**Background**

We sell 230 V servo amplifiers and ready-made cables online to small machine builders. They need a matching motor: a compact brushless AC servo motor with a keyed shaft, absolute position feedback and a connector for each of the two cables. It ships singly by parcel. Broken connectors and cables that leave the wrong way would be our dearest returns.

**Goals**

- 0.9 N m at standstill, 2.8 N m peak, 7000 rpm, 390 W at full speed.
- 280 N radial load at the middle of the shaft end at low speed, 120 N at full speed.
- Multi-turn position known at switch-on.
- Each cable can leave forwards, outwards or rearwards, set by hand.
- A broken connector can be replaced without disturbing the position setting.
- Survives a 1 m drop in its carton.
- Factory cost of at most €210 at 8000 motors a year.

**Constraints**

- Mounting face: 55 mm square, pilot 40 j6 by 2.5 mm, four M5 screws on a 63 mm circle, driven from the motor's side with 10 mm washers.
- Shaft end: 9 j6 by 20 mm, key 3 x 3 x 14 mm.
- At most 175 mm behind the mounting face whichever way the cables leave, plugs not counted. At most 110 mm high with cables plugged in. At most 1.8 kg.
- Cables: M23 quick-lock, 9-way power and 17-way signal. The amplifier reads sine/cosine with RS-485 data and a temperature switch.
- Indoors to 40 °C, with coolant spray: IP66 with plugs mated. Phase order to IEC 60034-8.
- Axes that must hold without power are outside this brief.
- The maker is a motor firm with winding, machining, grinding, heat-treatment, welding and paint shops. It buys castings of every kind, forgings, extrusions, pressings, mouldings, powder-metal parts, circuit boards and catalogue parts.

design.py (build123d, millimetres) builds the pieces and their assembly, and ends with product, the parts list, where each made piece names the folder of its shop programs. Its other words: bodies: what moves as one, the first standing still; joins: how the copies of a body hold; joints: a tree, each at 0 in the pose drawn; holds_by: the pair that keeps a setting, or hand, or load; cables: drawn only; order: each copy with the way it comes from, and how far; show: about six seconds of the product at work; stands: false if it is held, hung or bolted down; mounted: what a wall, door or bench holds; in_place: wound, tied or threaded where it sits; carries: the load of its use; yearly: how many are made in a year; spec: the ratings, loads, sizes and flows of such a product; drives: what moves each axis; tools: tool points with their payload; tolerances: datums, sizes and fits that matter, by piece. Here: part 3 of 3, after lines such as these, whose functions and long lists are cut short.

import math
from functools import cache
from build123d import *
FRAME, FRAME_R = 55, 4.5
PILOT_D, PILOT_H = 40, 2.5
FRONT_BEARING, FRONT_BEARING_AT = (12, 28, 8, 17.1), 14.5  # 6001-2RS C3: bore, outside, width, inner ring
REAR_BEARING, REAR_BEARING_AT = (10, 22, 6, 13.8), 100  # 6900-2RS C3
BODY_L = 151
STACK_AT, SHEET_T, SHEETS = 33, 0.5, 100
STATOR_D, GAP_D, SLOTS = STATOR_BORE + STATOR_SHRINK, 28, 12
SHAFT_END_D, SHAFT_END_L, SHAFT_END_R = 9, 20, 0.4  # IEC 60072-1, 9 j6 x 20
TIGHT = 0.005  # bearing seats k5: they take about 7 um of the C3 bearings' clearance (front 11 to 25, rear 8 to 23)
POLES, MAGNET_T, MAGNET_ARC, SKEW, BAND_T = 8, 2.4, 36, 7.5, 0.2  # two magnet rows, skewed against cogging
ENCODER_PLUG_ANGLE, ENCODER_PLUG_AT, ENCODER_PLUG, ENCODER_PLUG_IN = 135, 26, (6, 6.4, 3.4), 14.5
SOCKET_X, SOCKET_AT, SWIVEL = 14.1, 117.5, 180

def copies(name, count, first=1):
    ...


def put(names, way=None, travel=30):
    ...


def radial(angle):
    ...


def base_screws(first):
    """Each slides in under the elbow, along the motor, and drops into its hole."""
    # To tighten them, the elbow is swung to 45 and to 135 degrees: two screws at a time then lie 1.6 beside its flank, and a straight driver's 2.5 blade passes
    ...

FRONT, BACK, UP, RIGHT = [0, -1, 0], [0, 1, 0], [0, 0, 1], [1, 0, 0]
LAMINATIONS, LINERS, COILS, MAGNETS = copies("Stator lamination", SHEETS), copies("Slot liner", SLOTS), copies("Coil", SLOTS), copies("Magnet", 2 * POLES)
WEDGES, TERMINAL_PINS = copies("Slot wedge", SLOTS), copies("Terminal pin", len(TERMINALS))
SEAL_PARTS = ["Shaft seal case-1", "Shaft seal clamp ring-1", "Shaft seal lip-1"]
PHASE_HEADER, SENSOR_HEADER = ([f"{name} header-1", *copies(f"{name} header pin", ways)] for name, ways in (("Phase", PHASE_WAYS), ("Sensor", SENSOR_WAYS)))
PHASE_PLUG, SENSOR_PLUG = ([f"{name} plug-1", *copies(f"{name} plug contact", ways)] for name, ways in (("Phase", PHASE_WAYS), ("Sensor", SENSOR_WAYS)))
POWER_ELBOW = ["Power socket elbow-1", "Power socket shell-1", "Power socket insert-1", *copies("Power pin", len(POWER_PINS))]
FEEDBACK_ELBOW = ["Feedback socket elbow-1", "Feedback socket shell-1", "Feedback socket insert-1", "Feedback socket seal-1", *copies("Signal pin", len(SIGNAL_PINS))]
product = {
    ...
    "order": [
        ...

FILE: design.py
        {"group": "stator", "steps": [
            put(LAMINATIONS[0]), *[put(sheet, BACK, 5) for sheet in LAMINATIONS[1:]],
            put("End insulator-1", FRONT, 10), put(LINERS, BACK, 58), put("@terminals", BACK, 10),
            *[{"put": [coil], "in_place": "wound"} for coil in COILS], put(WEDGES, BACK, 62),
            put("Thermostat-1", BACK, 10), put("@board", BACK, 10), put(SENSOR_HEADER, BACK, 10)]},
        {"group": "cores", "steps": [put("Rotor core-1"), put("Rotor core-2", BACK, 5)]},
        # Once banded, the rotor is balanced in two planes by drilling its rings
        {"group": "rotor", "steps": [
            put("Shaft-1"), put("Balance ring-1", BACK, 80), put("@cores", BACK, 80),
            *[put(magnet, radial(k % POLES * 360 / POLES + k // POLES * SKEW), 10) for k, magnet in enumerate(MAGNETS)],
            put("Balance ring-2", BACK, 28), {"put": ["Rotor band-1"], "in_place": "wound"}, put(["Rear bearing inner ring-1", "Rear bearing outer ring-1"], BACK, 12)]},
        {"group": "drive end", "steps": [
            put("Front flange-1"), put(["Front bearing inner ring-1", "Front bearing outer ring-1"], BACK, 15), put("Bore circlip-1", BACK, 8),
            put("Flange O-ring-1", BACK, 20), put("@rotor", BACK, 50), put("Shaft circlip-1", FRONT, 36), put(SEAL_PARTS, FRONT, 35), put("Key-1", UP, 5)]},
        # Each socket comes with its leads and plugs, which pass the pad's hole; phase and sensor plug are drawn on through the window
        {"group": "rear end", "steps": [
            put("Rear housing-1"), put("Rear O-ring-1", FRONT, 8), put("Shim-1", FRONT, 12), put("Wave washer-1", FRONT, 12),
            put(copies("Housing screw", 4), BACK, 42), put(copies("Screw O-ring", 4), FRONT, 10), put(copies("Socket O-ring", 2), UP, 5),
            put(["Power socket base-1", *POWER_ELBOW], UP, 10), *base_screws(1),
            put(["Feedback socket base-1", *FEEDBACK_ELBOW], UP, 10), *base_screws(5),
            put("Earth terminal-1", BACK, 35), put("Lock washer-1", BACK, 35), put("Earth screw-1", BACK, 40)]},
        {"group": "encoder", "steps": [put(["Encoder body-1", "Encoder shaft-1"]), put("Torque spring-1", FRONT, 15), put(copies("Encoder foot screw", 2), FRONT, 8)]},
        {"group": "cover", "steps": [put("Encoder cover-1"), put("Cover gasket-1", FRONT, 8)]},
        put("Stator housing-1"), put("Stator pin-1", UP, 8), put("@stator", BACK, 85), {"put": ["Potting-1"], "in_place": "poured"},
        put("Dowel-1", FRONT, 8), put("Dowel-2", BACK, 8), put("@drive end", FRONT, 105), put(copies("Flange screw", 4), FRONT, 20),
        # The plugs go in by hand at the stator housing's open end, the rear housing held 35 mm off; as it closes, their slack is drawn back through the window,
        # and its four captive screws are driven home
        put(PHASE_PLUG, BACK, 10), put(SENSOR_PLUG, BACK, 10), put("@rear end", BACK, 15),
        put("@encoder", BACK, 40), put("Encoder screw-1", BACK, 50), put(copies("Torque spring screw", 2), BACK, 40),
        put("Encoder plug-1", radial(ENCODER_PLUG_ANGLE), 5),
        put("@cover", BACK, 15), put(copies("Cover screw", 4), BACK, 22),
        put("Top label-1", UP, 5), put(["Side label-1", "Code label-1"], RIGHT, 5),
    ],
    "tolerances": {
        "Front flange": {"features": [{"at": [PILOT_D / 2, 0, -PILOT_H / 2], "size": [-0.005, 0.011]}]},  # pilot, 40 j6
        "Shaft": {"features": [
            {"at": [SHAFT_END_D / 2, 0, -SHAFT_END_L / 2], "size": [-0.002, 0.007]},  # shaft end, 9 j6
            {"at": [(FRONT_BEARING[0] + TIGHT) / 2, 0, FRONT_BEARING_AT + FRONT_BEARING[2] / 2], "size": [-0.004, 0.004]},  # front seat, 12 k5
            {"at": [(REAR_BEARING[0] + TIGHT) / 2, 0, REAR_BEARING_AT + REAR_BEARING[2] / 2], "size": [-0.004, 0.002]}]},  # rear seat, 10 k5
        "Stator lamination": {"features": [{"at": [STATOR_D / 2, 0, SHEET_T / 2], "size": [-0.05, 0.03]}]},  # shrink fit in the housing's H7 bore
    },
    "show": [
        {"move": {"shaft": 90}, "seconds": 0.6}, {"move": {"shaft": 180}, "seconds": 0.6}, {"move": {"shaft": -180}, "seconds": 0.9},
        {"move": {"shaft": 1080}, "seconds": 2, "steady": True},
        {"move": {"feedback swivel": SWIVEL, "power swivel": SWIVEL}, "seconds": 1.6}, {"move": {"shaft": 1440}, "seconds": 0.8},
    ],
    # The 230 V are the amplifier's pulsed output, never the mains itself
    "spec": {"size": [FRAME, BODY_L + SHAFT_END_L, 96], "grams": 1600, "volts": 230, "watts": 390, "ip": 66,
             "mates": [["Front flange-1", "PCD 63"]], "loads": [{"joint": "shaft", "newton_metres": 2.8}]},
}
